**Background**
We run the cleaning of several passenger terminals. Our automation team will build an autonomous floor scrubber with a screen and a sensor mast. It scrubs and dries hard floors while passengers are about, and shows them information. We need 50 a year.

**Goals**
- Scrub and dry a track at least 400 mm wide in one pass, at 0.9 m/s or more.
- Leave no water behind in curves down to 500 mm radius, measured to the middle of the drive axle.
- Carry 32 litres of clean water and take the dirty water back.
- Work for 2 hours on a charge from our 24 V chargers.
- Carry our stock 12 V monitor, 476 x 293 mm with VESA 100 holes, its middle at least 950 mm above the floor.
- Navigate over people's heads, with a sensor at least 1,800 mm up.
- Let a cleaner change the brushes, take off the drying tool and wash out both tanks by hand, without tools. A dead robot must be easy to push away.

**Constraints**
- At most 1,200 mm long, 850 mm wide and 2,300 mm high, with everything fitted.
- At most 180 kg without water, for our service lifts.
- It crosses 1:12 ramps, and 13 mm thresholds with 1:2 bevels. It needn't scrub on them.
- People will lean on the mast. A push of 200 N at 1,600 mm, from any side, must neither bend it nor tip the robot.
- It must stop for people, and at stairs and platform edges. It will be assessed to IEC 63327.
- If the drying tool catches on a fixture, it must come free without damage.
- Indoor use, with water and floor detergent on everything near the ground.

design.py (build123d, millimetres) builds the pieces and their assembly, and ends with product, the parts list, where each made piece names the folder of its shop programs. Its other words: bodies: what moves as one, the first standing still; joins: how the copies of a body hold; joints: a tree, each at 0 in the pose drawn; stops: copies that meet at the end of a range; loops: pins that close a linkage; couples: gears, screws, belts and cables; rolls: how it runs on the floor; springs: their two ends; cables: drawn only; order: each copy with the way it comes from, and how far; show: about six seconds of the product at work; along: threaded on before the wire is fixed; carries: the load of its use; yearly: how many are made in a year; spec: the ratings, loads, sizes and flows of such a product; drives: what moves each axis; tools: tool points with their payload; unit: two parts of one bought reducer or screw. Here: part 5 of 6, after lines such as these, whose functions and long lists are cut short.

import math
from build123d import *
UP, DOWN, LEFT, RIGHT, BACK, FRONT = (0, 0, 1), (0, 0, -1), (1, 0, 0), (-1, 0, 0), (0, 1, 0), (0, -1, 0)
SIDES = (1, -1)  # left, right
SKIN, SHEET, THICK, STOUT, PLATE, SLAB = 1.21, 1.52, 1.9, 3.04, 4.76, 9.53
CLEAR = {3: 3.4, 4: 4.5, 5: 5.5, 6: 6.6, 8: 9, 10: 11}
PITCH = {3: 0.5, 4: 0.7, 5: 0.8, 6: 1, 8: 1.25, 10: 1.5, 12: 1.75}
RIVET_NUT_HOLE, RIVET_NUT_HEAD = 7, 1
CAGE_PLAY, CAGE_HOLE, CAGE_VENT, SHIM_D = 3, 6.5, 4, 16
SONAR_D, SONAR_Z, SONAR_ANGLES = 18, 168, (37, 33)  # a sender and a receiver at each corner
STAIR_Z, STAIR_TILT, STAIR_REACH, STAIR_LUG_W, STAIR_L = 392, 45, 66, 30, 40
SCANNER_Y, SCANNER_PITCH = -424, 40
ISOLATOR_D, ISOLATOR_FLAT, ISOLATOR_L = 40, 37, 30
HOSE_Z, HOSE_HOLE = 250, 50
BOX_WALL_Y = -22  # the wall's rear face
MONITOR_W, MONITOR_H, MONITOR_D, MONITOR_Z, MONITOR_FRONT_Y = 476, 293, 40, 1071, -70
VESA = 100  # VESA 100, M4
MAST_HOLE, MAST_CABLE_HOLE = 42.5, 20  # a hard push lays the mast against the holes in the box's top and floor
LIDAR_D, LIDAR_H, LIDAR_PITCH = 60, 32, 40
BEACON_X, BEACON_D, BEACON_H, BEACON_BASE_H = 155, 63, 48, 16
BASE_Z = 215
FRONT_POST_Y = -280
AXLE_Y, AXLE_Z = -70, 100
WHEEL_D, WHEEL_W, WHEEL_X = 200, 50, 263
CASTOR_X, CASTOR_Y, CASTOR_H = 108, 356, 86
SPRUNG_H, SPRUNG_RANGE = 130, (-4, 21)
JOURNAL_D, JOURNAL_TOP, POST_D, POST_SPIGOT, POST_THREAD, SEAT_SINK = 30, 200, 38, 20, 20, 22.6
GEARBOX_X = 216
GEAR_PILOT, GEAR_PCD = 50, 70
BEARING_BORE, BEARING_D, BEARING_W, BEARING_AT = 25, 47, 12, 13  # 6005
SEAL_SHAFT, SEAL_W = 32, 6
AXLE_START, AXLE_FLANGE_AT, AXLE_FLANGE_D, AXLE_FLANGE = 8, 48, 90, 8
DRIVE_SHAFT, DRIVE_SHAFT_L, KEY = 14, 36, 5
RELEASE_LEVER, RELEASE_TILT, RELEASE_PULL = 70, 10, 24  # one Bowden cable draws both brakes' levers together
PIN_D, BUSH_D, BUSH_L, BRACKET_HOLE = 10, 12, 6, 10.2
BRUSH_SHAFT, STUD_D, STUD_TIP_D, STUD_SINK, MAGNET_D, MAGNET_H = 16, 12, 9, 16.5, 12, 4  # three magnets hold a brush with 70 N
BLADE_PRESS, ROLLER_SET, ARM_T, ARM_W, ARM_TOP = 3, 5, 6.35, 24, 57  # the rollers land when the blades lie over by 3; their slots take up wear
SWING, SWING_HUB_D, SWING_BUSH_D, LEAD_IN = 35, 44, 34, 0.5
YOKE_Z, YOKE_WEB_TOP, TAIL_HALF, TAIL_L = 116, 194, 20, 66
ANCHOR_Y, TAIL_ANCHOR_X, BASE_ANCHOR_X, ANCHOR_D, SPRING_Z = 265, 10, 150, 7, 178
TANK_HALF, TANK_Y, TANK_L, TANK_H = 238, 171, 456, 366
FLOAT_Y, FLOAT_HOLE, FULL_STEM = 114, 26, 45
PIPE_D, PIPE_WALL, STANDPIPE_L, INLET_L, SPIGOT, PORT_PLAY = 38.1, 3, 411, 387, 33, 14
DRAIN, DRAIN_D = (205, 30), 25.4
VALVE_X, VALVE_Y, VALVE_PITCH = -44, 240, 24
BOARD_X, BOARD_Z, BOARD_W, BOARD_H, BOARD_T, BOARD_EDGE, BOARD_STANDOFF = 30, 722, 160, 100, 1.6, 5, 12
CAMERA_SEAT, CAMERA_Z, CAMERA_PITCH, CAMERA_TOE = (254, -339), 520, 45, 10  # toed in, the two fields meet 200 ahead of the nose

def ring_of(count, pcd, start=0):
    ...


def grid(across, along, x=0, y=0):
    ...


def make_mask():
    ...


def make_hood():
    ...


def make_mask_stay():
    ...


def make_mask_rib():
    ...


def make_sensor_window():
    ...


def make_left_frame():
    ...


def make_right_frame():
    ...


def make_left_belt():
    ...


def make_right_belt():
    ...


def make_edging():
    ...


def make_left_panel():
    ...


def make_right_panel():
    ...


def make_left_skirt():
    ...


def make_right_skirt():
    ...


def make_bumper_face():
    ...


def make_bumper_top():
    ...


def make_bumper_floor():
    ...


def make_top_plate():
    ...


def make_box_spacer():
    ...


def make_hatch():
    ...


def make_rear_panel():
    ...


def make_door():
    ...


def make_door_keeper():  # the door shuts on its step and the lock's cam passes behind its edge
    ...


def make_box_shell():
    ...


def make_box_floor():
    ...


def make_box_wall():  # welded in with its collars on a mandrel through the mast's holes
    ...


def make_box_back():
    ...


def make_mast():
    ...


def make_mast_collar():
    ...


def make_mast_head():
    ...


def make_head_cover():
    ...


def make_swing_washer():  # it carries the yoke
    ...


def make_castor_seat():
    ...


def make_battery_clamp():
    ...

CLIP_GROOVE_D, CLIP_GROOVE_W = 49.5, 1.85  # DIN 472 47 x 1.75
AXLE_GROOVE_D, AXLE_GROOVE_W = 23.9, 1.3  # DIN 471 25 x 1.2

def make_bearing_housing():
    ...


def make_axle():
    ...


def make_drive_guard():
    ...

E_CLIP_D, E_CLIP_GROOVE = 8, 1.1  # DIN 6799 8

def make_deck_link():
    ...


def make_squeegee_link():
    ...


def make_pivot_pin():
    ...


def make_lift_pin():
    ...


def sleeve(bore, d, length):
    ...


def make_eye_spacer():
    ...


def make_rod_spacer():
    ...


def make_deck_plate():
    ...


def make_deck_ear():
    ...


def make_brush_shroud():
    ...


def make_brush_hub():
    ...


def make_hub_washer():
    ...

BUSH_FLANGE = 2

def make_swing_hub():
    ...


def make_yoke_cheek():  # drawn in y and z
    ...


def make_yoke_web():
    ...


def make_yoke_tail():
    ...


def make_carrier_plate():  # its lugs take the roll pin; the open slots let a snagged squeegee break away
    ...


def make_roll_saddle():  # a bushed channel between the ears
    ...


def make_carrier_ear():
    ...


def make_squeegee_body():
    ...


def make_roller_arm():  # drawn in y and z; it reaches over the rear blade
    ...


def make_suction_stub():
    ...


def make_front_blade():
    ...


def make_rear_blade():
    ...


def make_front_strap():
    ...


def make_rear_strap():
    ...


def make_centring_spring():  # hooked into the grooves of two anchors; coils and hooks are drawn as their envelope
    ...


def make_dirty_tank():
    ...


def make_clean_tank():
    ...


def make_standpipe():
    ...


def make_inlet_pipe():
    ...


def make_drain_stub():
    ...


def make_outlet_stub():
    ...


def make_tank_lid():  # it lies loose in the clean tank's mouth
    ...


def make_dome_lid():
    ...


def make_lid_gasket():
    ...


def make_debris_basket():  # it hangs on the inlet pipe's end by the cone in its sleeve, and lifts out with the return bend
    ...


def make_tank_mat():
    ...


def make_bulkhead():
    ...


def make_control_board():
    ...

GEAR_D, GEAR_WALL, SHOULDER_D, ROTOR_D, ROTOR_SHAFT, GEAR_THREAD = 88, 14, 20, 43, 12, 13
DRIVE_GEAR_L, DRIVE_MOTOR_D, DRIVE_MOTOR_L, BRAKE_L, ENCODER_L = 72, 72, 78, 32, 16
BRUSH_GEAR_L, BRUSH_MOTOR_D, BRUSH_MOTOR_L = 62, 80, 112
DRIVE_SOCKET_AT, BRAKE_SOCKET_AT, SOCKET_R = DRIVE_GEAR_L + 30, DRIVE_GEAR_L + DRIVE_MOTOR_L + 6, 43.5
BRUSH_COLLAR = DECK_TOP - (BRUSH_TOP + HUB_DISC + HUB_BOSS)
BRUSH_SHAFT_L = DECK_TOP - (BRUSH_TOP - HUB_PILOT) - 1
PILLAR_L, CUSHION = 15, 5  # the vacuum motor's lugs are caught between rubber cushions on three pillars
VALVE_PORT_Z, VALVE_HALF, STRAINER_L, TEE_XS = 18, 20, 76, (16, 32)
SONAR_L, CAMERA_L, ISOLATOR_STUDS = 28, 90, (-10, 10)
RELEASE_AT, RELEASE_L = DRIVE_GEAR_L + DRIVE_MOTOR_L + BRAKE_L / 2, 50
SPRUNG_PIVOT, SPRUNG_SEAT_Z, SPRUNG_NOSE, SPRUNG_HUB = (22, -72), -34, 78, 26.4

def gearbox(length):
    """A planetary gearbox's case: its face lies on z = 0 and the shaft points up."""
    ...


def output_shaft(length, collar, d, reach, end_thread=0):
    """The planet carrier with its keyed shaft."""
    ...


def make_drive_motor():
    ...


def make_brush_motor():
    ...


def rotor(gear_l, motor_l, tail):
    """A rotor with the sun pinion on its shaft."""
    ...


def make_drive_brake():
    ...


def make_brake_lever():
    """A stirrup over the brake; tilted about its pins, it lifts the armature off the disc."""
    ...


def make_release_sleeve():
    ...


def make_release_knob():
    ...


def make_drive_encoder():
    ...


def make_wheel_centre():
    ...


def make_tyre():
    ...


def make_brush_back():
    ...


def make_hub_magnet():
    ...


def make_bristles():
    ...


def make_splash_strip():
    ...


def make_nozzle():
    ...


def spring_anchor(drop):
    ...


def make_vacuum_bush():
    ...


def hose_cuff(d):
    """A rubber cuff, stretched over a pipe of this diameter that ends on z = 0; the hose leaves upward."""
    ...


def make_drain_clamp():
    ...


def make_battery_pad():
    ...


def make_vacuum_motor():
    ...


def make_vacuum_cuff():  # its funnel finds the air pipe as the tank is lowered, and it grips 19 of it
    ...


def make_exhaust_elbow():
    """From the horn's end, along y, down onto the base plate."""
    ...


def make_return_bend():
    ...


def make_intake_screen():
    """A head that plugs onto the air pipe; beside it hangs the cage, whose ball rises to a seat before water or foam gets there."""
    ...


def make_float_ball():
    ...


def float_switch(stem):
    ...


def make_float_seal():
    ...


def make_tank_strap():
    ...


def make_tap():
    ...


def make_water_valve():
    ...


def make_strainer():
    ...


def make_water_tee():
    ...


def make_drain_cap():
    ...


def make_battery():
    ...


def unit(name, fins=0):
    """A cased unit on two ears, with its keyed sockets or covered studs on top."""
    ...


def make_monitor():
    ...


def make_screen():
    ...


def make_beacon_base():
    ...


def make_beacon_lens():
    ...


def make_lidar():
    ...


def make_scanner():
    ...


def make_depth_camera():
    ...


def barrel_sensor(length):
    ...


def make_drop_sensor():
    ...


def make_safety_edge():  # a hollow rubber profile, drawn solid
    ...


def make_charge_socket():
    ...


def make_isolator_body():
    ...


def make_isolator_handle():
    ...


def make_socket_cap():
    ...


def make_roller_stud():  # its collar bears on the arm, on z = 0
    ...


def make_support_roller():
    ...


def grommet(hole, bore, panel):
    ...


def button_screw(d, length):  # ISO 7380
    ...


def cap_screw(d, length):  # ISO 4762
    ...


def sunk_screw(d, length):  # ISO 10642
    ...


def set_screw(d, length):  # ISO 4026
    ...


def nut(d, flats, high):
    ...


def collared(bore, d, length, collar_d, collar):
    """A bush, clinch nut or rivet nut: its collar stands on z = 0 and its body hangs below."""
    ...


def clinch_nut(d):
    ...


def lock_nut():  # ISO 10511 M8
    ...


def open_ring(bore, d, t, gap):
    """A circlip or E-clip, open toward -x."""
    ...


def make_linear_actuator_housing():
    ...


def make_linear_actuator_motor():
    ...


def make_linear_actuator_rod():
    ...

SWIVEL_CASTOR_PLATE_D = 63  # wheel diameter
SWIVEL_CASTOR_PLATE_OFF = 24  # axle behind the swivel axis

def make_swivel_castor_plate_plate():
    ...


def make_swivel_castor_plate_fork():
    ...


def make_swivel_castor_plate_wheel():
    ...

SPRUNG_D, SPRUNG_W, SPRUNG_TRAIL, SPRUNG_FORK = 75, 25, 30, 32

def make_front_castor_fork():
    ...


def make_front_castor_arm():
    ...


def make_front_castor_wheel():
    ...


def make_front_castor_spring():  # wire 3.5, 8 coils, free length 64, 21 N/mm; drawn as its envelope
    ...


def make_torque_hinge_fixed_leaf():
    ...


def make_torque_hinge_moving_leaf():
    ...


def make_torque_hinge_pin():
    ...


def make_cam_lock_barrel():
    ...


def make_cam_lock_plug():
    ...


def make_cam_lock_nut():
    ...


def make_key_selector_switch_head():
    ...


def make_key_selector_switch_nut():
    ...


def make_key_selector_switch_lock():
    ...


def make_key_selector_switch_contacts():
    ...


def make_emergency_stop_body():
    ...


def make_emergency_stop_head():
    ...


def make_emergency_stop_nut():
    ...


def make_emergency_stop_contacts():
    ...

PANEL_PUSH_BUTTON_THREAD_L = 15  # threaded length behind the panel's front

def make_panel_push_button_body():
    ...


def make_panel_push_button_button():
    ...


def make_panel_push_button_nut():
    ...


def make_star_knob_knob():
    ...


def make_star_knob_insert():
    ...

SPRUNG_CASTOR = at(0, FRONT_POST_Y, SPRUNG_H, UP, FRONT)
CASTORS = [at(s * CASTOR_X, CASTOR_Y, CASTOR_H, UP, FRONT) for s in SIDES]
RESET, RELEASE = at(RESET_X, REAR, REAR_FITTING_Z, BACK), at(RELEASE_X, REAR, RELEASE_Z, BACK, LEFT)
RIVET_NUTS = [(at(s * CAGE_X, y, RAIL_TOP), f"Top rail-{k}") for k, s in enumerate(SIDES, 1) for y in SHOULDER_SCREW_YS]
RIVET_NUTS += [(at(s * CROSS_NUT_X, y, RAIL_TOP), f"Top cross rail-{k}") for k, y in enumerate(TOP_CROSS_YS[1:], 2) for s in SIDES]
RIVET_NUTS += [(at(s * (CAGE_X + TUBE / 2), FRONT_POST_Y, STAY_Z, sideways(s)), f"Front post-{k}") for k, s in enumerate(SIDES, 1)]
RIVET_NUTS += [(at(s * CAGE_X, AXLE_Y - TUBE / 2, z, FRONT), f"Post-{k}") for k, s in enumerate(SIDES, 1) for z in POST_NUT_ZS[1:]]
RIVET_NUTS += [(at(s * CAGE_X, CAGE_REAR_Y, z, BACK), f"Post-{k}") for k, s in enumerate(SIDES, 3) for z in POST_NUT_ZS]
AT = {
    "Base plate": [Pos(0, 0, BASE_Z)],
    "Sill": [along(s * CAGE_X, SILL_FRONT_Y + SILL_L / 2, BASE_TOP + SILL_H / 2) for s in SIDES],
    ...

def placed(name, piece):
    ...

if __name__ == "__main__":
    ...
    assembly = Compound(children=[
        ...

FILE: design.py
        *placed("Rivet nut", collared(5, RIVET_NUT_HOLE, 9, 10, RIVET_NUT_HEAD)),  # Rivet nut
        *placed("Shim", open_ring(CLEAR[5], SHIM_D, CAGE_PLAY, CLEAR[5] - 0.2)),  # Shim
        *placed("Castor seat", make_castor_seat()),  # Castor seat
        *placed("Swing washer", make_swing_washer()),  # Swing washer
        *placed("Seat screw", sunk_screw(10, 25)),  # Seat screw
        *placed("Castor plate", make_swivel_castor_plate_plate()),  # Castor plate
        *placed("Castor fork", make_swivel_castor_plate_fork()),  # Castor fork
        *placed("Castor wheel", make_swivel_castor_plate_wheel()),  # Castor wheel
        *placed("Front castor plate", make_swivel_castor_plate_plate()),  # Front castor plate
        *placed("Front castor fork", make_front_castor_fork()),  # Front castor fork
        *placed("Front castor arm", make_front_castor_arm()),  # Front castor arm
        *placed("Front castor wheel", make_front_castor_wheel()),  # Front castor wheel
        *placed("Front castor spring", make_front_castor_spring()),  # Front castor spring
        *placed("Castor screw", button_screw(8, 12)),  # Castor screw
        *placed("Bearing housing", make_bearing_housing()),  # Bearing housing
        *placed("Axle", make_axle()),  # Axle
        *placed("Drive gearbox", gearbox(DRIVE_GEAR_L)),  # Drive gearbox
        *placed("Drive shaft", output_shaft(DRIVE_GEAR_L, AXLE_START - 0.5, DRIVE_SHAFT, DRIVE_SHAFT_L)),  # Drive shaft
        *placed("Drive motor", make_drive_motor()),  # Drive motor
        *placed("Drive rotor", rotor(DRIVE_GEAR_L, DRIVE_MOTOR_L, BRAKE_L + 12)),  # Drive rotor
        *placed("Drive brake", make_drive_brake()),  # Drive brake
        *placed("Brake lever", make_brake_lever()),  # Brake lever
        *placed("Drive encoder", make_drive_encoder()),  # Drive encoder
        *placed("Wheel centre", make_wheel_centre()),  # Wheel centre
        *placed("Tyre", make_tyre()),  # Tyre
        *placed("Bearing inner ring", sleeve(BEARING_BORE, 32, BEARING_W)),  # Bearing inner ring
        *placed("Bearing outer ring", sleeve(32.2, BEARING_D, BEARING_W)),  # Bearing outer ring
        *placed("Housing circlip", open_ring(42, CLIP_GROOVE_D, 1.75, 8)),  # Housing circlip
        *placed("Axle circlip", open_ring(AXLE_GROOVE_D, 30, 1.2, 3)),  # Axle circlip
        *placed("Lip seal", sleeve(SEAL_SHAFT, BEARING_D, SEAL_W)),  # Lip seal
        *placed("Gearbox screw", cap_screw(6, 25)),  # Gearbox screw
        *placed("Housing screw", cap_screw(5, 16)),  # Housing screw
        *placed("Wheel bolt", button_screw(8, 16)),  # Wheel bolt
        *placed("Drive guard", make_drive_guard()),  # Drive guard
        *placed("Guard screw", button_screw(5, 8)),  # Guard screw
        *placed("Deck link", make_deck_link()),  # Deck link
        *placed("Squeegee link", make_squeegee_link()),  # Squeegee link
        *placed("Link bush", collared(PIN_D, BUSH_D, BUSH_L, 18, 1)),  # Link bush
        *placed("Pivot pin", make_pivot_pin()),  # Pivot pin
        *placed("Lift pin", make_lift_pin()),  # Lift pin
        *placed("Pivot clip", open_ring(E_CLIP_D, 16, 1, 6.6)),  # Pivot clip
        *placed("Lift clip", open_ring(E_CLIP_D, 16, 1, 6.6)),  # Lift clip
        *placed("Eye spacer", make_eye_spacer()),  # Eye spacer
        *placed("Rod spacer", make_rod_spacer()),  # Rod spacer
        *placed("Actuator housing", make_linear_actuator_housing()),  # Actuator housing
        *placed("Actuator motor", make_linear_actuator_motor()),  # Actuator motor
        *placed("Actuator rod", make_linear_actuator_rod()),  # Actuator rod
        *placed("Deck plate", make_deck_plate()),  # Deck plate
        *placed("Deck ear", make_deck_ear()),  # Deck ear
        *placed("Brush shroud", make_brush_shroud()),  # Brush shroud
        *placed("Splash strip", make_splash_strip()),  # Splash strip
        *placed("Brush gearbox", gearbox(BRUSH_GEAR_L)),  # Brush gearbox
        *placed("Brush shaft", output_shaft(BRUSH_GEAR_L, BRUSH_COLLAR, BRUSH_SHAFT, BRUSH_SHAFT_L, 16)),  # Brush shaft
        *placed("Brush motor", make_brush_motor()),  # Brush motor
        *placed("Brush rotor", rotor(BRUSH_GEAR_L, BRUSH_MOTOR_L, -3)),  # Brush rotor
        *placed("Brush motor screw", button_screw(6, 16)),  # Brush motor screw
        *placed("Brush hub", make_brush_hub()),  # Brush hub
        *placed("Brush back", make_brush_back()),  # Brush back
        *placed("Bristles", make_bristles()),  # Bristles
        *placed("Hub magnet", make_hub_magnet()),  # Hub magnet
        *placed("Hub washer", make_hub_washer()),  # Hub washer
        *placed("Hub screw", button_screw(6, 16)),  # Hub screw
        *placed("Nozzle", make_nozzle()),  # Nozzle
        *placed("Swing hub", make_swing_hub()),  # Swing hub
        *placed("Swing bush", collared(JOURNAL_D, SWING_BUSH_D, 24, 42, BUSH_FLANGE)),  # Swing bush
        *placed("Yoke web", make_yoke_web()),  # Yoke web
        *placed("Yoke cheek", make_yoke_cheek()),  # Yoke cheek
        *placed("Yoke tail", make_yoke_tail()),  # Yoke tail
        *placed("Base anchor", spring_anchor(BASE_Z - SPRING_Z)),  # Base anchor
        *placed("Tail anchor", spring_anchor(YOKE_WEB_TOP - SPRING_Z)),  # Tail anchor
        *placed("Centring spring", make_centring_spring()),  # Centring spring
        *placed("Carrier plate", make_carrier_plate()),  # Carrier plate
        *placed("Roll saddle", make_roll_saddle()),  # Roll saddle
        *placed("Carrier ear", make_carrier_ear()),  # Carrier ear
        *placed("Squeegee body", make_squeegee_body()),  # Squeegee body
        *placed("Suction stub", make_suction_stub()),  # Suction stub
        *placed("Roller arm", make_roller_arm()),  # Roller arm
        *placed("Roller stud", make_roller_stud()),  # Roller stud
        *placed("Support roller", make_support_roller()),  # Support roller
        *placed("Roller nut", lock_nut()),  # Roller nut
        *placed("Front blade", make_front_blade()),  # Front blade
        *placed("Front strap", make_front_strap()),  # Front strap
        *placed("Rear blade", make_rear_blade()),  # Rear blade
        *placed("Rear strap", make_rear_strap()),  # Rear strap
        *placed("Blade screw", button_screw(5, 12)),  # Blade screw
        *placed("Star knob", make_star_knob_knob()),  # Star knob
        *placed("Knob stud", make_star_knob_insert()),  # Knob stud
        *placed("Tank mat", make_tank_mat()),  # Tank mat
        *placed("Dirty tank", make_dirty_tank()),  # Dirty tank
        *placed("Clean tank", make_clean_tank()),  # Clean tank
        *placed("Standpipe", make_standpipe()),  # Standpipe
        *placed("Inlet pipe", make_inlet_pipe()),  # Inlet pipe
        *placed("Drain stub", make_drain_stub()),  # Drain stub
        *placed("Outlet stub", make_outlet_stub()),  # Outlet stub
        *placed("Intake screen", make_intake_screen()),  # Intake screen
        *placed("Float ball", make_float_ball()),  # Float ball
        *placed("Debris basket", make_debris_basket()),  # Debris basket
        *placed("Return bend", make_return_bend()),  # Return bend
        *placed("Tank lid", make_tank_lid()),  # Tank lid
        *placed("Dome lid", make_dome_lid()),  # Dome lid
        *placed("Lid gasket", make_lid_gasket()),  # Lid gasket
        *placed("Float seal", make_float_seal()),  # Float seal
        *placed("Full switch", float_switch(FULL_STEM)),  # Full switch
        *placed("Empty switch", float_switch(TANK_H - 20)),  # Empty switch
        *placed("Tank strap", make_tank_strap()),  # Tank strap
        *placed("Vacuum motor", make_vacuum_motor()),  # Vacuum motor
        *placed("Vacuum cuff", make_vacuum_cuff()),  # Vacuum cuff
        *placed("Exhaust elbow", make_exhaust_elbow()),  # Exhaust elbow
        *placed("Vacuum bush", make_vacuum_bush()),  # Vacuum bush
        *placed("Vacuum pillar", nut(6, 10, PILLAR_L)),  # Vacuum pillar
        *placed("Mount screw", button_screw(6, 8)),  # Mount screw
        *placed("Vacuum screw", button_screw(6, 20)),  # Vacuum screw
        *placed("Tap", make_tap()),  # Tap
        *placed("Water valve", make_water_valve()),  # Water valve
        *placed("Valve screw", button_screw(5, 12)),  # Valve screw
        *placed("Strainer", make_strainer()),  # Strainer
        *placed("Water tee", make_water_tee()),  # Water tee
        *placed("Suction cuff", hose_cuff(PIPE_D)),  # Suction cuff
        *placed("Drain cuff", hose_cuff(DRAIN_D)),  # Drain cuff
        *placed("Drain clamp", make_drain_clamp()),  # Drain clamp
        *placed("Drain cap", make_drain_cap()),  # Drain cap
        *placed("Battery", make_battery()),  # Battery
        *placed("Battery clamp", make_battery_clamp()),  # Battery clamp
        *placed("Battery pad", make_battery_pad()),  # Battery pad
        *placed("Clamp screw", button_screw(5, 8)),  # Clamp screw
        *placed("Bulkhead", make_bulkhead()),  # Bulkhead
        *placed("Bulkhead screw", button_screw(5, 12)),  # Bulkhead screw
        *placed("Computer", unit("Computer", 7)),  # Computer
        *placed("Precharge resistor", unit("Precharge resistor")),  # Precharge resistor
        *placed("Inertial unit", unit("Inertial unit")),  # Inertial unit
        *placed("Converter", unit("Converter", 4)),  # Converter
        *placed("Main fuse", unit("Main fuse")),  # Main fuse
        *placed("Logic fuses", unit("Logic fuses")),  # Logic fuses
        *placed("Contactor", unit("Contactor")),  # Contactor
        *placed("Safety controller", unit("Safety controller")),  # Safety controller
        *placed("Fuse block", unit("Fuse block")),  # Fuse block
        *placed("Relay module", unit("Relay module")),  # Relay module
        *placed("Traction driver", unit("Traction driver", 3)),  # Traction driver
        *placed("Unit nut", clinch_nut(4)),  # Unit nut
        *placed("Unit screw", button_screw(4, 8)),  # Unit screw
        *placed("Standoff", sleeve(3, 4.2, BOARD_STANDOFF)),  # Standoff
        *placed("Control board", make_control_board()),  # Control board
        *placed("Board screw", button_screw(3, 8)),  # Board screw
        *placed("Depth camera", make_depth_camera()),  # Depth camera
        *placed("Camera screw", button_screw(3, 6)),  # Camera screw
        *placed("Mask", make_mask()),  # Mask
        *placed("Hood", make_hood()),  # Hood
        *placed("Left frame", make_left_frame()),  # Left frame
        *placed("Right frame", make_right_frame()),  # Right frame
        *placed("Left belt", make_left_belt()),  # Left belt
        *placed("Right belt", make_right_belt()),  # Right belt
        *placed("Left panel", make_left_panel()),  # Left panel
        *placed("Right panel", make_right_panel()),  # Right panel
        *placed("Left skirt", make_left_skirt()),  # Left skirt
        *placed("Right skirt", make_right_skirt()),  # Right skirt
        *placed("Bumper face", make_bumper_face()),  # Bumper face
        *placed("Rear panel", make_rear_panel()),  # Rear panel
        *placed("Door", make_door()),  # Door
        *placed("Box shell", make_box_shell()),  # Box shell
        *placed("Mask rib", make_mask_rib()),  # Mask rib
        *placed("Sensor window", make_sensor_window()),  # Sensor window
        *placed("Edging", make_edging()),  # Edging
        *placed("Mask stay", make_mask_stay()),  # Mask stay
        *placed("Stay screw", button_screw(5, 16)),  # Stay screw
        *placed("Panel nut", clinch_nut(5)),  # Panel nut
        *placed("Panel screw", button_screw(5, 16)),  # Panel screw
        *placed("Skirt screw", button_screw(5, 10)),  # Skirt screw
        *placed("Bumper top", make_bumper_top()),  # Bumper top
        *placed("Bumper floor", make_bumper_floor()),  # Bumper floor
        *placed("Bumper screw", button_screw(5, 16)),  # Bumper screw
        *placed("Safety edge", make_safety_edge()),  # Safety edge
        *placed("Scanner", make_scanner()),  # Scanner
        *placed("Scanner screw", button_screw(4, 10)),  # Scanner screw
        *placed("Drop sensor", make_drop_sensor()),  # Drop sensor
        *placed("Sonar", barrel_sensor(SONAR_L)),  # Sonar
        *placed("Guard sonar", barrel_sensor(SONAR_L)),  # Guard sonar
        *placed("Stair sensor", barrel_sensor(STAIR_L)),  # Stair sensor
        *placed("Sonar nut", nut(SONAR_D, 22, 4)),  # Sonar nut
        *placed("Rear screw", button_screw(5, 12)),  # Rear screw
        *placed("Door keeper", make_door_keeper()),  # Door keeper
        *placed("Lock barrel", make_cam_lock_barrel()),  # Lock barrel
        *placed("Lock plug", make_cam_lock_plug()),  # Lock plug
        *placed("Lock nut", make_cam_lock_nut()),  # Lock nut
        *placed("Key switch head", make_key_selector_switch_head()),  # Key switch head
        *placed("Key switch lock", make_key_selector_switch_lock()),  # Key switch lock
        *placed("Key switch contacts", make_key_selector_switch_contacts()),  # Key switch contacts
        *placed("Key switch nut", make_key_selector_switch_nut()),  # Key switch nut
        *placed("Charge socket", make_charge_socket()),  # Charge socket
        *placed("Socket nut", nut(22, 27, 5)),  # Socket nut
        *placed("Isolator body", make_isolator_body()),  # Isolator body
        *placed("Isolator handle", make_isolator_handle()),  # Isolator handle
        *placed("Isolator nut", nut(ISOLATOR_D, 46, 5)),  # Isolator nut
        *placed("Hose grommet", grommet(HOSE_HOLE, 40, SKIN)),  # Hose grommet
        *placed("Socket cap", make_socket_cap()),  # Socket cap
        *placed("Reset body", make_panel_push_button_body()),  # Reset body
        *placed("Reset button", make_panel_push_button_button()),  # Reset button
        *placed("Reset nut", make_panel_push_button_nut()),  # Reset nut
        *placed("Release sleeve", make_release_sleeve()),  # Release sleeve
        *placed("Release knob", make_release_knob()),  # Release knob
        *placed("Release nut", nut(16, 22, 5)),  # Release nut
        *placed("Hinge fixed leaf", make_torque_hinge_fixed_leaf()),  # Hinge fixed leaf
        *placed("Hinge moving leaf", make_torque_hinge_moving_leaf()),  # Hinge moving leaf
        *placed("Hinge pin", make_torque_hinge_pin()),  # Hinge pin
        *placed("Hinge screw", sunk_screw(5, 12)),  # Hinge screw
        *placed("Hatch nut", clinch_nut(5)),  # Hatch nut
        *placed("Door nut", clinch_nut(5)),  # Door nut
        *placed("Top plate", make_top_plate()),  # Top plate
        *placed("Hatch", make_hatch()),  # Hatch
        *placed("Box floor", make_box_floor()),  # Box floor
        *placed("Box spacer", make_box_spacer()),  # Box spacer
        *placed("Box screw", button_screw(5, 40)),  # Box screw
        *placed("Box wall", make_box_wall()),  # Box wall
        *placed("Box back", make_box_back()),  # Box back
        *placed("Back nut", clinch_nut(5)),  # Back nut
        *placed("Back screw", button_screw(5, 8)),  # Back screw
        *placed("Box grommet", grommet(35, 28, STOUT)),  # Box grommet
        *placed("Mast grommet", grommet(MAST_CABLE_HOLE, 15, THICK)),  # Mast grommet
        *placed("Monitor", make_monitor()),  # Monitor
        *placed("Screen", make_screen()),  # Screen
        *placed("Monitor screw", button_screw(4, 10)),  # Monitor screw
        *placed("Mast", make_mast()),  # Mast
        *placed("Mast collar", make_mast_collar()),  # Mast collar
        *placed("Collar screw", button_screw(6, 12)),  # Collar screw
        *placed("Pinch screw", cap_screw(6, 40)),  # Pinch screw
        *placed("Mast head", make_mast_head()),  # Mast head
        *placed("Head set screw", set_screw(5, 5)),  # Head set screw
        *placed("Head cover", make_head_cover()),  # Head cover
        *placed("Cover screw", button_screw(4, 12)),  # Cover screw
        *placed("Lidar", make_lidar()),  # Lidar
        *placed("Lidar screw", button_screw(4, 10)),  # Lidar screw
        *placed("Red beacon base", make_beacon_base()),  # Red beacon base
        *placed("Red lens", make_beacon_lens()),  # Red lens
        *placed("Amber beacon base", make_beacon_base()),  # Amber beacon base
        *placed("Amber lens", make_beacon_lens()),  # Amber lens
        *placed("Beacon nut", nut(16, 22, 5)),  # Beacon nut

        *placed("Stop body", make_emergency_stop_body()),  # Stop body
        *placed("Stop head", make_emergency_stop_head()),  # Stop head
        *placed("Stop contacts", make_emergency_stop_contacts()),  # Stop contacts
        *placed("Stop nut", make_emergency_stop_nut()),  # Stop nut
    ])


# ---------------------------------------------------------------- The product

BLACK, YELLOW = "#141416 paint", "#e9a90b plastic"
DC01, S235, STAINLESS, AL5052, AL6061, ACETAL = "steel DC01", "mild steel S235", "stainless steel 304", "aluminium 5052-H32", "aluminium 6061-T6", "acetal (POM)"
A2 = {"material": STAINLESS, "finish": "stainless steel"}
DRIVE_UNIT = "brushless motor 24 V 250 W with planetary gearbox 30:1, spring-applied brake 0.8 N m with release lever, and encoder"
BRUSH_UNIT = "DC motor 24 V 200 W with planetary gearbox 15:1, sealed output"
ACTUATOR_UNIT = "electric linear actuator 24 V, 1000 N, 8 mm/s, stroke 40, with adjustable end switches"
CASTOR_UNIT = "low swivel castor, top plate 77 x 67, 63 x 32 polyurethane, 125 kg"
SPRUNG_UNIT = "spring-loaded swivel castor, top plate 77 x 67, 75 x 25 polyurethane, 75 kg, travel 20 from 200 to 350 N"
ROLLER_UNIT = "support roller 50 x 16, polyurethane, on a stainless M8 stud"
SHUT_OFF_UNIT = "ball-float shut-off with demister mesh, push-on for a 38 mm pipe"
RESET_UNIT = "panel push button 16 mm, momentary, flush, 3 A"
RELEASE_UNIT = "push-pull control knob M16x1.5 for a Bowden cable, twist to lock, stroke 24, with 1 NC switch"
HINGE_UNIT = "torque hinge 50 x 50, left, 2 N m, for M5"
LOCK_UNIT = "cam lock 19 x 16, cam 35, 2 keys, keyed alike"
KEY_UNIT = "panel key switch 22 mm, 2 positions, maintained, 2 NO"
STOP_UNIT = "emergency stop button 16 mm, 30 mm head, twist release, 2 NC"
ISOLATOR_UNIT = "battery isolator switch 48 V 150 A, M40x1.5, quarter turn, with a handle that can be locked off"
KNOB_UNIT = "star knob 40, M8x16 stud, DIN 6336"
WHEEL_UNIT = "drive wheel 200 x 50, solid non-marking tyre, four-bolt centre"
DISC_UNIT = "scrubbing disc brush 230, three drive studs, steel keeper moulded in"
VACUUM_UNIT = "bypass vacuum motor 24 V 280 W, 0.1 bar, with inlet cuff and sleeved rubber bushes"
MONITOR_UNIT = "19.5 inch monitor 12 V 20 W with stand, VESA 100"


def every(*names):
    return [f"{name}-{k}" for name in names for k in range(1, len(AT[name]) + 1)]


def share(k, of, *names):
    """The k-th of so many equal shares of these pieces' copies."""
    return [copy for name in names for copy in every(name)[(k - 1) * len(AT[name]) // of:k * len(AT[name]) // of]]


def some(name, *numbers):
    return [f"{name}-{k}" for k in numbers]


def made(material, finish, *names, **more):
    return {name: {"folder": name.lower().replace(" ", "_"), "material": material, "finish": finish, **more} for name in names}


def bought(what, material, finish, grams, **more):
    return {"bought": what, "material": material, "finish": finish, "grams": grams, **more}


def standard(what, *names, **more):
    return {name: {"bought": what, **more} for name in names}


def thread(male, d, start, end, pitch=None):
    return {"male": male, "d": d, "pitch": pitch or PITCH[d], "from": list(start), "to": list(end)}


def sockets(d, spots, z0, z1):
    return [thread(False, d, (*p, z0), (*p, z1)) for p in spots]


def stud(d, z0, z1, pitch=None, male=True):
    return [thread(male, d, (0, 0, z0), (0, 0, z1), pitch)]


PIECES = {
    **made(S235, BLACK, "Base plate", "Sill", "Cross sill", "Front post", "Post", "Top rail", "Top cross rail", "Shelf rail", "Shelf cross rail", "Drive cheek", "Deck bracket", "Hinge lug", "Sensor lug",
           "Stair lug", "Front castor post", "Castor leg", "Castor foot", "Swing post", "Swing stop", "Swing hub", "Yoke web", "Yoke cheek", "Yoke tail", "Mask rib", "Bumper top", "Bumper floor"),
    **made(S235, "zinc steel", "Castor seat", "Swing washer"),
    **made(DC01, BLACK, "Shelf", "Camera bracket", "Hose holder", "Battery tray", "Battery clamp", "Drive guard", "Mask", "Hood", "Mask stay", "Left panel", "Right panel", "Left skirt", "Right skirt", "Bumper face",
           "Rear panel", "Door keeper", "Box shell", "Box floor", "Box wall"),
    **made(STAINLESS, "stainless steel", "Deck link", "Squeegee link", "Hub washer"),
    **made(STAINLESS, BLACK, "Deck plate", "Deck ear", "Brush shroud", "Carrier plate", "Carrier ear", "Roll saddle", "Front strap", "Rear strap"),
    **made("stainless steel 303", "stainless steel", "Pivot pin", "Lift pin", "Axle"),
    **made("stainless steel 304", "stainless steel", "Centring spring"),
    **made(AL6061, "aluminium", "Bearing housing", "Brush hub", "Mast collar", "Box spacer"),
    **made(AL6061, BLACK, "Squeegee body", "Suction stub", "Roller arm", "Mast", "Mast head"),
    **made(AL5052, "aluminium", "Bulkhead"),
    **made(AL5052, BLACK, "Head cover", "Top plate", "Hatch", "Door", "Box back"),
    **made(ACETAL, "black plastic", "Eye spacer", "Rod spacer"),
    **made("ABS", YELLOW, "Left frame", "Right frame", "Left belt", "Right belt", "Edging"),
    **made("acrylic", "#0a0a10 plastic", "Sensor window"),
    **made("acrylic", "clear", "Tank lid"),
    **made("PETG", "clear", "Dome lid"),
    **made("foam", "black rubber", "Lid gasket"),
    **made("HDPE", "grey plastic", "Dirty tank", "Standpipe", "Inlet pipe", "Drain stub"),
    **made("HDPE", "white plastic", "Clean tank", "Outlet stub"),
    **made("PETG", "blue plastic", "Debris basket"),
    **made("rubber NR", "black rubber", "Front blade", "Rear blade"),
    **made("rubber EPDM", "black rubber", "Tank mat"),
    **made("FR4", "green", "Control board"),

    **standard("ISO7380 M3x6", "Camera screw"), **standard("ISO7380 M3x8", "Board screw"), **standard("ISO7380 M4x8", "Unit screw"),
    **standard("ISO7380 M4x10", "Scanner screw", "Monitor screw", "Lidar screw"), **standard("ISO7380 M4x12", "Cover screw", finish="blackened steel"),
    **standard("ISO7380 M5x8", "Guard screw", "Clamp screw", "Back screw", finish="blackened steel"), **standard("ISO7380 M5x10", "Skirt screw", finish="blackened steel"),
    **standard("ISO7380 M5x12", "Bulkhead screw", "Rear screw", finish="blackened steel"), **standard("ISO7380 M5x16", "Stay screw", "Panel screw", finish="blackened steel"),
    **standard("ISO7380 M5x16", "Bumper screw"), **standard("ISO7380 M5x40", "Box screw", finish="blackened steel"), **standard("ISO7380 M6x12", "Collar screw"),
    **standard("ISO4762 M6x40", "Pinch screw"), **standard("ISO10642 M5x12", "Hinge screw", finish="blackened steel"),
    # What is wet is stainless, and what turns or shakes is locked.
    **standard("ISO7380 M5x12 A2", "Blade screw", "Valve screw", **A2), **standard("DIN6799 8 A2", "Pivot clip", "Lift clip", flexible=True, **A2),
    **standard("ISO7380 M6x16 A2 with locking patch", "Brush motor screw", "Hub screw", **A2), **standard("ISO7380 M8x12 A2 with locking patch", "Castor screw", **A2),
    **standard("ISO10642 M10x25 A2 with locking patch", "Seat screw", **A2), **standard("ISO7380 M8x16 with locking patch", "Wheel bolt", finish="blackened steel"),
    **standard("ISO4762 M5x16 with locking patch", "Housing screw"), **standard("ISO4762 M6x25 with locking patch", "Gearbox screw"),
    **standard("ISO7380 M6x8 with locking patch", "Mount screw"), **standard("ISO7380 M6x20 with locking patch", "Vacuum screw"),
    **standard("ISO4026 M5x5 with locking patch", "Head set screw", finish="blackened steel"),
    **standard("CLINCH M4", "Unit nut"), **standard("CLINCH M5", "Panel nut", "Hatch nut", "Door nut", "Back nut"), **standard("STANDOFF M3x12", "Standoff"),
    **standard("ISO10511 M8x1.25 A2", "Roller nut", **A2), **standard("MAGNET 12x4", "Hub magnet"),
    **standard("BEARING 6005", "Bearing inner ring", "Bearing outer ring"),
    "Rivet nut": bought("steel rivet nut M5 with flat head, as set", "zinc steel", "zinc steel", 2, threads=stud(5, -3.5, -9, male=False)),
    "Shim": bought("pack of slotted shims for M5, 16 across, 0 to 6 thick in steps of 0.5", "stainless steel", "stainless steel", 3.5),
    "Housing circlip": bought("bore circlip DIN 472 47 x 1.75, groove 49.5 x 1.85", "spring steel", "blackened steel", 7, flexible=True),
    "Axle circlip": bought("shaft circlip DIN 471 25 x 1.2, groove 23.9 x 1.3", "spring steel", "blackened steel", 2, flexible=True),
    "Lip seal": bought("radial shaft seal 32 x 47 x 6", "rubber NBR", "black rubber", 10),
    "Link bush": bought("flanged plain bush 10 x 12 x 7, flange 18, plastic", "filled pa6 with solid lubricant", "dark grey plastic", 0.6),
    "Swing bush": bought("flanged plain bush 30 x 34 x 26, flange 42, plastic", "filled pa6 with solid lubricant", "dark grey plastic", 9),
    "Base grommet": bought("rubber grommet for a 40 mm hole, 40 x 32, 5 mm panel", "rubber", "black rubber", 8, flexible=True),
    "Box grommet": bought("rubber grommet for a 35 mm hole, 35 x 28, 3 mm panel", "rubber", "black rubber", 6, flexible=True),
    "Mast grommet": bought("rubber grommet for a 20 mm hole, 20 x 15, 2 mm panel", "rubber", "black rubber", 1.5, flexible=True),
    "Hose grommet": bought("split rubber grommet for a 50 mm hole, 50 x 40, 1.2 mm panel", "rubber", "black rubber", 9, flexible=True),
    "Sill plug": bought("ribbed tube end plug for tube 1 x 1 1/2 inch", "polyethylene", "black plastic", 4.5),
    "Rail plug": bought("ribbed tube end plug for tube 3/4 x 3/4 inch", "polyethylene", "black plastic", 1.7),
    "Castor plate": bought(CASTOR_UNIT, "zinc steel", "zinc steel", 153),
    "Castor fork": bought(CASTOR_UNIT, "zinc steel", "zinc steel", 190),
    "Castor wheel": bought(CASTOR_UNIT, "rubber", "grey", 95),
    "Front castor plate": bought(SPRUNG_UNIT, "zinc steel", "zinc steel", 153),
    "Front castor fork": bought(SPRUNG_UNIT, "zinc steel", "zinc steel", 340),
    "Front castor arm": bought(SPRUNG_UNIT, "zinc steel", "zinc steel", 110),
    "Front castor wheel": bought(SPRUNG_UNIT, "rubber", "grey", 87),
    "Front castor spring": bought(SPRUNG_UNIT, "spring steel", "zinc steel", 48),
    "Drive gearbox": bought(DRIVE_UNIT, "steel", "dark grey paint", 1450, threads=sockets(6, ring_of(4, GEAR_PCD, 45), 0, -GEAR_THREAD)),
    "Drive shaft": bought(DRIVE_UNIT, "steel", "steel", 750),
    "Drive motor": bought(DRIVE_UNIT, "aluminium and copper", "black paint", 1100),
    "Drive rotor": bought(DRIVE_UNIT, "steel", "steel", 600),
    "Drive brake": bought(DRIVE_UNIT, "steel", "zinc steel", 600),
    "Brake lever": bought(DRIVE_UNIT, "steel", "zinc steel", 40),
    "Drive encoder": bought(DRIVE_UNIT, "pa6", "black plastic", 50),
    "Wheel centre": bought(WHEEL_UNIT, "aluminium", BLACK, 900),
    "Tyre": bought(WHEEL_UNIT, "rubber", "black rubber", 600),
    "Brush gearbox": bought(BRUSH_UNIT, "steel", "dark grey paint", 1350, threads=sockets(6, ring_of(4, GEAR_PCD, 45), 0, -GEAR_THREAD)),
    "Brush shaft": bought(BRUSH_UNIT, "steel", "steel", 700, threads=stud(6, BRUSH_SHAFT_L, BRUSH_SHAFT_L - 16, male=False)),
    "Brush motor": bought(BRUSH_UNIT, "steel", "black paint", 2000),
    "Brush rotor": bought(BRUSH_UNIT, "steel and copper", "copper", 950),
    "Brush back": bought(DISC_UNIT, "PP with a steel keeper", "dark grey plastic", 750),
    "Bristles": bought(DISC_UNIT, "pa6", "black plastic", 280),
    "Splash strip": bought("rubber splash skirt on an edge clip, 28 mm lip", "rubber EPDM", "black rubber", 85),
    "Nozzle": bought("push-in fitting 8, M10x1.5", "brass", "nickel", 18, threads=stud(10, 0, -8)),
    "Actuator housing": bought(ACTUATOR_UNIT, "aluminium and zinc", "aluminium", 390),
    "Actuator motor": bought(ACTUATOR_UNIT, "steel", "black paint", 273),
    "Actuator rod": bought(ACTUATOR_UNIT, "stainless steel", "chrome", 190),
    "Base anchor": bought("grooved spring anchor M6, 41 long", "stainless steel", "stainless steel", 15, threads=stud(6, 0, -PLATE)),
    "Tail anchor": bought("grooved spring anchor M6, 20 long", "stainless steel", "stainless steel", 8, threads=stud(6, 0, -PLATE)),
    "Star knob": bought(KNOB_UNIT, "pa6, glass-filled", "black plastic", 16.5),
    "Knob stud": bought(KNOB_UNIT, "zinc steel", "zinc steel", 12.3, threads=stud(8, 0, -16)),
    "Roller stud": bought(ROLLER_UNIT, "stainless steel", "stainless steel", 27, threads=stud(8, 0, -ARM_T - 11)),
    "Support roller": bought(ROLLER_UNIT, "rubber", "grey", 34),
    "Vacuum motor": bought(VACUUM_UNIT, "steel and aluminium", "zinc steel", 2300),
    "Vacuum cuff": bought(VACUUM_UNIT, "rubber EPDM", "black rubber", 32),
    "Exhaust elbow": bought("rubber hose elbow 38, 90 degrees, cut to length", "rubber EPDM", "black rubber", 95),
    "Return bend": bought("rubber return bend 38, 180 degrees, centres 52", "rubber EPDM", "black rubber", 65),
    "Vacuum bush": bought(VACUUM_UNIT, "rubber EPDM", "black rubber", 6),  # its steel sleeve and washers aren't drawn
    "Vacuum pillar": bought("hexagon pillar M6 x 15, tapped through", "zinc steel", "zinc steel", 7, threads=stud(6, 0, PILLAR_L, male=False)),
    "Suction cuff": bought("push-on cuff for a 38 mm pipe, moulded onto the suction hose", "rubber EPDM", "black rubber", 26),
    "Drain cuff": bought("push-on cuff for a 25 mm pipe, moulded onto the drain hose", "rubber EPDM", "black rubber", 18),
    "Drain clamp": bought("worm-drive hose clip 25 to 40, 9 wide", "stainless steel", "stainless steel", 18),
    "Float seal": bought("barbed tank grommet for a 26 mm hole, 20 bore", "rubber EPDM", "black rubber", 4),
    "Battery pad": bought("self-adhesive foam pad 30 x 40 x 4", "foam", "black rubber", 1),
    "Intake screen": bought(SHUT_OFF_UNIT, "PP", "black plastic", 70),
    "Float ball": bought(SHUT_OFF_UNIT, "PP", "white plastic", 14),
    "Full switch": bought("reed float switch 24 V, stem 45, barbed plug 20", "PP", "white plastic", 30),
    "Empty switch": bought("reed float switch 24 V, stem 346, barbed plug 20", "PP", "white plastic", 55),
    "Tank strap": bought("lashing strap 25 with cam buckle", "polyester webbing", "blue fabric", 110, flexible=True),
    "Tap": bought("push-fit ball valve 5/8 inch to 12 mm tube", "PP", "white plastic", 35),
    "Water valve": bought("water solenoid valve 24 V 8 W, direct acting, closed at rest, M12x1.5", "brass", "brass", 320,
                          threads=sockets(5, ring_of(2, VALVE_PITCH), 0, 10) + [thread(False, 12, (s * VALVE_HALF, 0, VALVE_PORT_Z), (s * (VALVE_HALF - 9), 0, VALVE_PORT_Z), 1.5) for s in SIDES]),
    "Strainer": bought("in-line water strainer, M12x1.5 to push-in 12 mm", "PP", "white plastic", 45, threads=stud(12, 0, -8, 1.5)),
    "Water tee": bought("double push-in branch 8, M12x1.5", "brass", "nickel", 40, threads=stud(12, 0, -8, 1.5)),
    "Drain cap": bought("drain hose cuff with screw cap, 25 mm", "PP", "black plastic", 35),
    "Battery": bought("LiFePO4 battery 25.6 V 60 Ah, with protection board, thermistor, 120 A plug and a fused charge port that is dead without a charger", "ABS", "dark grey plastic", 13000),
    "Computer": bought("navigation computer 12 V 40 W in a finned case, Ethernet and Wi-Fi", "aluminium", "black paint", 1100),
    "Inertial unit": bought("six-axis inertial unit, USB 5 V", "aluminium", "red paint", 35),
    "Converter": bought("DC-DC converter 24 V to 12 V 10 A, with enable input and two fused outputs", "aluminium", "aluminium", 280),
    "Main fuse": bought("fuse holder with 100 A 32 V fuse and a tap fused at 15 A", "pa6", "black plastic", 70),
    "Logic fuses": bought("two-way blade fuse block with negative bus, fuses 7.5 A and 5 A", "pa6", "black plastic", 60),
    "Contactor": bought("DC contactor 100 A, 24 V coil with economiser, and mirror contact", "pa6", "grey plastic", 380),
    "Precharge resistor": bought("wirewound resistor 4.7 ohm 50 W in an aluminium case", "aluminium", "aluminium", 35),
    "Safety controller": bought("two-channel safety controller 24 V, 36 inputs, 12 outputs of 2 A and a potential-free signal contact, with safe speed and direction from two encoders, edge input and monitored reset", "pa6", "yellow plastic", 620),
    "Fuse block": bought("blade fuse block 100 A with negative bus", "pa6", "black plastic", 220),
    "Relay module": bought("three-relay module 24 V, 40 A a channel, fused at 25, 25 and 20 A, with current sensing", "pa6", "blue plastic", 200),
    "Traction driver": bought("two-channel brushless driver 24 V, 2 x 30 A, with two-channel safe torque off", "aluminium", "aluminium", 480),
    "Depth camera": bought("depth camera, USB 5 V 3 W", "aluminium", "aluminium", 75, threads=sockets(3, ring_of(2, CAMERA_PITCH), 0, 6)),
    "Scanner": bought("2D laser scanner 12 V 4 W, 270 degrees, with two monitored field outputs and inputs that select the field", "PC", "#141a38 plastic", 170, threads=sockets(4, ring_of(2, SCANNER_PITCH), 0, 8)),
    "Lidar": bought("360 degree lidar 12 V 3 W", "PC", "#16181e plastic", 110, threads=sockets(4, ring_of(2, LIDAR_PITCH), 0, 8)),
    "Sonar": bought("ultrasonic sensor 5 V, M18x1", "ABS", "dark grey plastic", 14, threads=stud(SONAR_D, 0, -SONAR_L, 1)),
    "Guard sonar": bought("wide-beam ultrasonic sensor 24 V with two monitored switching outputs, M18x1", "ABS", "dark grey plastic", 20, threads=stud(SONAR_D, 0, -SONAR_L, 1)),
    "Stair sensor": bought("infrared time-of-flight distance sensor 24 V, range 1.5 m, with two monitored switching outputs, M18x1", "ABS", "dark grey plastic", 25, threads=stud(SONAR_D, 0, -STAIR_L, 1)),
    "Drop sensor": bought("optical floor sensor 24 V with background suppression, M12x1", "brass", "nickel", 22, threads=stud(12, 0, -STOUT - 2, 1)),
    "Safety edge": bought("safety edge 25 x 32, over-travel 22, two channels, self-adhesive, with moulded corners", "rubber EPDM", "black rubber", 320),
    "Monitor": bought(MONITOR_UNIT, "ABS", "black plastic", 2900, threads=sockets(4, grid(VESA, VESA), MONITOR_FRONT_Y - BOX_WALL_Y + SHEET, MONITOR_FRONT_Y - BOX_WALL_Y + SHEET + 10)),
    "Screen": bought(MONITOR_UNIT, "glass", "#f2f2f6 plastic", 400),
    **{f"{colour} beacon base": bought(f"LED beacon 12 to 24 V 2 W, {colour.lower()}, stud M16x1.5", "ABS", "black plastic", 50, threads=stud(16, 0, -14, 1.5) + stud(BEACON_D - 8, BEACON_BASE_H, BEACON_BASE_H + 6, 2))
       for colour in ("Red", "Amber")},
    "Red lens": bought("LED beacon 12 to 24 V 2 W, red, stud M16x1.5", "PC", "#a3121c plastic", 30, threads=stud(BEACON_D - 8, BEACON_BASE_H, BEACON_BASE_H + 6, 2, False)),
    "Amber lens": bought("LED beacon 12 to 24 V 2 W, amber, stud M16x1.5", "PC", "#e67e0a plastic", 30, threads=stud(BEACON_D - 8, BEACON_BASE_H, BEACON_BASE_H + 6, 2, False)),
    "Charge socket": bought("panel charging socket 24 V 30 A with pilot contact, M22", "brass", "nickel", 45, threads=stud(22, 0, -12, 1)),
    "Socket cap": bought("push-on rubber cap for a 30 mm socket", "rubber EPDM", "black rubber", 5),
    "Isolator body": bought(ISOLATOR_UNIT, "pa6, glass-filled, with copper studs", "black plastic", 130, threads=stud(ISOLATOR_D, 0, -12, 1.5)),
    "Isolator handle": bought(ISOLATOR_UNIT, "pa6", "red plastic", 16),
    "Isolator nut": bought(ISOLATOR_UNIT, "pa6, glass-filled", "black plastic", 4, threads=stud(ISOLATOR_D, 0, 5, 1.5, False)),
    "Reset body": bought(RESET_UNIT, STAINLESS, "stainless steel", 13.7, threads=stud(16, 0, -PANEL_PUSH_BUTTON_THREAD_L, 1)),
    "Reset button": bought(RESET_UNIT, STAINLESS, "stainless steel", 2.3),
    "Reset nut": bought(RESET_UNIT, "nickel brass", "nickel", 2.4, threads=stud(16, -2, -5, 1, False)),
    "Release sleeve": bought(RELEASE_UNIT, "brass", "nickel", 70, threads=stud(16, 0, -14, 1.5)),
    "Release knob": bought(RELEASE_UNIT, "pa6, on a stainless rod", "black plastic", 36),
    "Release nut": bought(RELEASE_UNIT, "brass", "nickel", 8, threads=stud(16, 0, 5, 1.5, False)),
    "Beacon nut": bought("panel nut M16x1.5", "brass", "nickel", 8, threads=stud(16, 0, 5, 1.5, False)),
    "Sonar nut": bought("panel nut M18x1", "brass", "nickel", 5, threads=stud(SONAR_D, 0, 4, 1, False)),
    "Socket nut": bought("panel nut M22x1", "brass", "nickel", 9, threads=stud(22, 0, 5, 1, False)),
    "Hinge fixed leaf": bought(HINGE_UNIT, "zinc die-cast", BLACK, 60),
    "Hinge moving leaf": bought(HINGE_UNIT, "zinc die-cast", BLACK, 49),
    "Hinge pin": bought(HINGE_UNIT, "stainless steel 303", "stainless steel", 11),
    "Lock barrel": bought(LOCK_UNIT, "zinc die-cast", "chrome", 17.6, threads=stud(19, 0, -16, 1)),
    "Lock plug": bought(LOCK_UNIT, "zinc die-cast, with a zinc steel cam", "zinc steel", 22.5),
    "Lock nut": bought(LOCK_UNIT, "zinc steel", "zinc steel", 3.2, threads=stud(19, -2, -5, 1, False)),
    "Key switch head": bought(KEY_UNIT, "pa6", "black plastic", 12, threads=stud(22, -1, -16, 1.5)),
    "Key switch nut": bought(KEY_UNIT, "pa6", "grey plastic", 2.5, threads=stud(22, -2, -6.9, 1.5, False)),
    "Key switch lock": bought(KEY_UNIT, "zinc alloy", "chrome", 24),
    "Key switch contacts": bought(KEY_UNIT, "pa6", "grey plastic", 32),
    "Stop body": bought(STOP_UNIT, "pa6", "black plastic", 5, threads=stud(16, -9.5, -0.5, 1)),
    "Stop head": bought(STOP_UNIT, "pa6", "red plastic", 6),
    "Stop nut": bought(STOP_UNIT, "pa6", "grey plastic", 1.5, threads=stud(16, -5.9, -2, 1, False)),
    "Stop contacts": bought(STOP_UNIT, "pa6", "grey plastic", 5),
}


def link_bushes(*pivots):
    return [f"Link bush-{2 * k - i}" for k in pivots for i in (1, 0)]


def pins(*numbers):
    return some("Pivot pin", *numbers) + some("Pivot clip", *numbers)


LINK_PIVOTS = {"Deck link-1": (1, 3, 9), "Deck link-2": (2, 4), "Squeegee link-1": (5, 7), "Squeegee link-2": (6, 8, 10)}
HINGE_NUTS = {"Top plate-1": some("Hatch nut", 1, 2, 5, 6), "Hatch-1": some("Hatch nut", 3, 4, 7, 8), "Door-1": every("Door nut")}
SIDE_NAMES = list(enumerate(("left", "right"), 1))
SADDLE_BUSHES = link_bushes(11)


def leaf_screws(moving, *hinges):
    return some("Hinge screw", *[4 * k - i - 2 * (not moving) for k in hinges for i in (1, 0)])


def moving_leaves(host, *hinges):
    return [host, *some("Hinge moving leaf", *hinges), *leaf_screws(True, *hinges), *HINGE_NUTS[host]]


BODIES = {
    "frame": ["Base plate-1"],
    **{f"{side} wheel": share(k, 2, "Axle", "Bearing inner ring", "Axle circlip", "Drive shaft", "Wheel centre", "Tyre", "Wheel bolt") for k, side in SIDE_NAMES},
    **{f"{side} drive rotor": [f"Drive rotor-{k}"] for k, side in SIDE_NAMES},
    **{f"{side} brake lever": [f"Brake lever-{k}"] for k, side in SIDE_NAMES},
    "front castor": ["Front castor fork-1", "Front castor spring-1"], "front castor arm": ["Front castor arm-1"], "front castor wheel": ["Front castor wheel-1"],
    **{f"{side} castor{part}": [f"Castor {piece}-{k}"] for k, side in SIDE_NAMES for part, piece in (("", "fork"), (" wheel", "wheel"))},
    **{name: [copy, *link_bushes(*LINK_PIVOTS[copy])] for name, copy in zip(("deck lower link", "deck upper link", "squeegee lower link", "squeegee upper link"), LINK_PIVOTS)},
    "deck": every("Deck plate", "Deck ear", "Brush shroud", "Splash strip", "Brush gearbox", "Brush motor", "Brush motor screw", "Nozzle") + pins(3, 4),
    **{f"{side} brush": share(k, 2, "Brush shaft", "Brush hub", "Brush back", "Bristles", "Hub magnet", "Hub washer", "Hub screw") for k, side in SIDE_NAMES},
    **{f"{side} brush rotor": [f"Brush rotor-{k}"] for k, side in SIDE_NAMES},
    **{f"{name} actuator": share(k, 2, "Actuator housing", "Actuator motor", "Eye spacer") + pins(8 + k) for k, name in enumerate(("deck", "squeegee"), 1)},
    **{f"{name} rod": share(k, 2, "Actuator rod", "Rod spacer") + [f"Lift pin-{k}", f"Lift clip-{k}"] for k, name in enumerate(("deck", "squeegee"), 1)},
    "yoke": every("Yoke web", "Yoke cheek", "Yoke tail", "Swing hub", "Swing bush", "Tail anchor") + pins(5, 6),
    "carrier": every("Roll saddle", "Carrier ear") + SADDLE_BUSHES + pins(7, 8),
    "squeegee": every("Carrier plate", "Squeegee body", "Suction stub", "Roller arm", "Roller stud", "Roller nut", "Front blade", "Rear blade", "Front strap", "Rear strap",
                      "Blade screw", "Star knob", "Knob stud") + ["Lift pin-3", "Lift clip-3", "Suction cuff-2"],
    **{f"{side} roller": [f"Support roller-{k}"] for k, side in SIDE_NAMES},
    "float ball": ["Float ball-1"],
    "hatch": moving_leaves("Hatch-1", 1, 2),
    "door": [*moving_leaves("Door-1", 3, 4), "Lock barrel-1", "Lock nut-1"],
    "lock": ["Lock plug-1"],
    "key": ["Key switch lock-1"],
    "isolator": ["Isolator handle-1"],
    "stop button": ["Stop head-1"],
    "reset button": ["Reset button-1"],
    "brake release": ["Release knob-1"],
}


def joined(kind, host, copies):
    return [[copy, host, kind] for copy in copies]


# Steel and aluminium are MIG or TIG welded, the tanks' pipes hot-gas welded; the trim is held by acrylic foam tape.
JOINS = [
    *joined("weld", "Base plate-1", every("Sill", "Cross sill", "Drive cheek", "Deck bracket", "Front castor post", "Castor leg", "Swing post", "Swing stop", "Battery tray") + some("Sensor lug", 1, 2)),
    *[join for k in (1, 2) for join in [
        *joined("weld", f"Sill-{k}", [*every("Cross sill"), f"Front post-{k}", *some("Post", k, k + 2), f"Sensor lug-{k + 2}"]),
        *joined("weld", f"Top rail-{k}", [*every("Top cross rail"), f"Front post-{k}", *some("Post", k, k + 2)]),
        *joined("weld", f"Shelf rail-{k}", [*every("Shelf cross rail"), "Shelf-1", *some("Post", k, k + 2)]),
        *joined("weld", f"Front post-{k}", [f"Camera bracket-{k}", f"Stair lug-{k}"]),
        *joined("weld", f"Castor leg-{k}", ["Cross sill-3", f"Castor foot-{k}"]),
        [f"Deck bracket-{k}", "Cross sill-2", "weld"],
        *joined("press", f"Bearing housing-{k}", share(k, 2, "Bearing outer ring", "Lip seal")),
        *joined("press", f"Axle-{k}", share(k, 2, "Bearing inner ring")),
        [f"Splash strip-{k}", f"Brush shroud-{k}", "clamp"],
        *joined("glue", f"Brush hub-{k}", share(k, 2, "Hub magnet")),
        *joined("magnet", f"Brush back-{k}", share(k, 2, "Hub magnet")),
        *joined("tie", f"Tank strap-{k}", every("Dirty tank", "Clean tank")),  # drawn tight by its cam buckle
        [f"Sill plug-{k}", f"Sill-{k}", "press"],
        [f"Rail plug-{k}", f"Top rail-{k}", "press"],
        [f"Battery pad-{k}", "Battery clamp-1", "glue"],
        [f"Mast collar-{k}", "Mast-1", "clamp"],
    ]],
    ["Hose holder-1", "Post-3", "weld"],
    *joined("weld", "Post-4", every("Hinge lug")),
    *[[copy, tube, "crimp"] for copy, (_, tube) in zip(every("Rivet nut"), RIVET_NUTS)],
    *[join for copy, pivots in LINK_PIVOTS.items() for join in joined("press", copy, link_bushes(*pivots))],
    *joined("weld", "Deck plate-1", every("Deck ear", "Brush shroud")),
    *joined("weld", "Yoke web-1", every("Swing hub", "Yoke cheek", "Yoke tail")),
    *joined("press", "Swing hub-1", every("Swing bush")),
    *joined("weld", "Roll saddle-1", every("Carrier ear")),
    *joined("press", "Roll saddle-1", SADDLE_BUSHES),
    *joined("weld", "Squeegee body-1", every("Suction stub", "Roller arm")),
    ["Tank mat-1", "Shelf-1", "glue"],
    *joined("weld", "Dirty tank-1", every("Standpipe", "Inlet pipe", "Drain stub")),
    ["Outlet stub-1", "Clean tank-1", "weld"],
    ["Intake screen-1", "Standpipe-1", "press"],  # gripped by its lip seal, and pulled off by hand for rinsing
    ["Exhaust elbow-1", "Vacuum motor-1", "press"],
    ["Suction cuff-1", "Inlet pipe-1", "press"],
    ["Suction cuff-2", "Suction stub-1", "press"],
    ["Vacuum cuff-1", "Standpipe-1", "press"],
    ["Drain cuff-1", "Drain stub-1", "press"],
    ["Drain clamp-1", "Drain cuff-1", "clamp"],
    ["Debris basket-1", "Inlet pipe-1", "rests"],
    ["Return bend-1", "Debris basket-1", "press"],
    ["Lid gasket-1", "Dome lid-1", "glue"],
    ["Lid gasket-1", "Dirty tank-1", "rests"],
    ["Tank lid-1", "Clean tank-1", "rests"],
    *joined("press", "Float seal-1", ["Dirty tank-1", "Full switch-1"]),
    *joined("press", "Float seal-2", ["Clean tank-1", "Empty switch-1"]),
    ["Tap-1", "Outlet stub-1", "press"],  # held by its toothed collet and sealed by its O-ring
    ["Drain cap-1", "Hose holder-1", "rests"],
    *joined("press", "Bulkhead-1", every("Unit nut", "Standoff")),
    *joined("weld", "Mask-1", every("Hood", "Mask rib", "Mask stay")),
    *joined("glue", "Mask-1", every("Sensor window", "Left frame", "Right frame")),
    *joined("glue", "Left panel-1", ["Left belt-1", "Edging-1"]),
    *joined("glue", "Right panel-1", ["Right belt-1", "Edging-2"]),
    *joined("press", "Left panel-1", share(1, 2, "Panel nut")),
    *joined("press", "Right panel-1", share(2, 2, "Panel nut")),
    *joined("weld", "Bumper face-1", every("Bumper top", "Bumper floor")),
    ["Safety edge-1", "Bumper face-1", "glue"],
    ["Door keeper-1", "Rear panel-1", "weld"],
    ["Socket cap-1", "Charge socket-1", "press"],
    *[join for host, nuts in HINGE_NUTS.items() for join in joined("press", host, nuts)],
    *joined("weld", "Box shell-1", every("Box floor", "Box wall")),
    ["Box wall-1", "Box floor-1", "weld"],
    *joined("press", "Box shell-1", every("Back nut")),
    ["Key switch contacts-1", "Key switch head-1", "press"],  # latched on by the switch's own lever
]


def hinge(name, on, moves, point, axis, **more):
    return {"name": name, "type": "hinge", "on": on, "moves": moves, "at": list(point), "axis": list(axis), **more}


def slide(name, on, moves, point, axis, **more):
    return {**hinge(name, on, moves, point, axis, **more), "type": "slide"}


def loop(a, b, pivot):
    return {"between": [a, b], "at": [0, *pivot], "axis": list(LEFT)}


HATCH_OPEN, DOOR_OPEN = 94, 180
JOINTS = [
    *[hinge(name, "frame", name, (s * WHEEL_X, AXLE_Y, AXLE_Z), LEFT) for s, (_, side) in zip(SIDES, SIDE_NAMES) for name in (f"{side} wheel",)],
    *[hinge(f"{side} drive rotor", "frame", f"{side} drive rotor", (s * (GEARBOX_X - DRIVE_SOCKET_AT), AXLE_Y, AXLE_Z), LEFT) for s, (_, side) in zip(SIDES, SIDE_NAMES)],
    slide("brake release", "frame", "brake release", RELEASE.position, BACK, range=[0, RELEASE_PULL], holds_by=["Release sleeve-1", "Release knob-1"]),
    *[hinge(f"{side} brake lever", "frame", f"{side} brake lever", (s * (GEARBOX_X - RELEASE_AT), AXLE_Y, AXLE_Z), (0, -s, 0), range=[0, RELEASE_TILT]) for s, (_, side) in zip(SIDES, SIDE_NAMES)],
    hinge("front castor", "frame", "front castor", SPRUNG_CASTOR.position, UP),
    hinge("front castor arm", "front castor", "front castor arm", (0, FRONT_POST_Y - SPRUNG_PIVOT[0], SPRUNG_H + SPRUNG_PIVOT[1]), LEFT, range=list(SPRUNG_RANGE)),
    hinge("front castor wheel", "front castor arm", "front castor wheel", (0, FRONT_POST_Y + SPRUNG_TRAIL, SPRUNG_D / 2), LEFT),
    *[hinge(f"{side} castor", "frame", f"{side} castor", castor.position, UP) for castor, (_, side) in zip(CASTORS, SIDE_NAMES)],
    *[hinge(f"{side} castor wheel", f"{side} castor", f"{side} castor wheel", (s * CASTOR_X, CASTOR_Y + SWIVEL_CASTOR_PLATE_OFF, SWIVEL_CASTOR_PLATE_D / 2), LEFT) for s, (_, side) in zip(SIDES, SIDE_NAMES)],
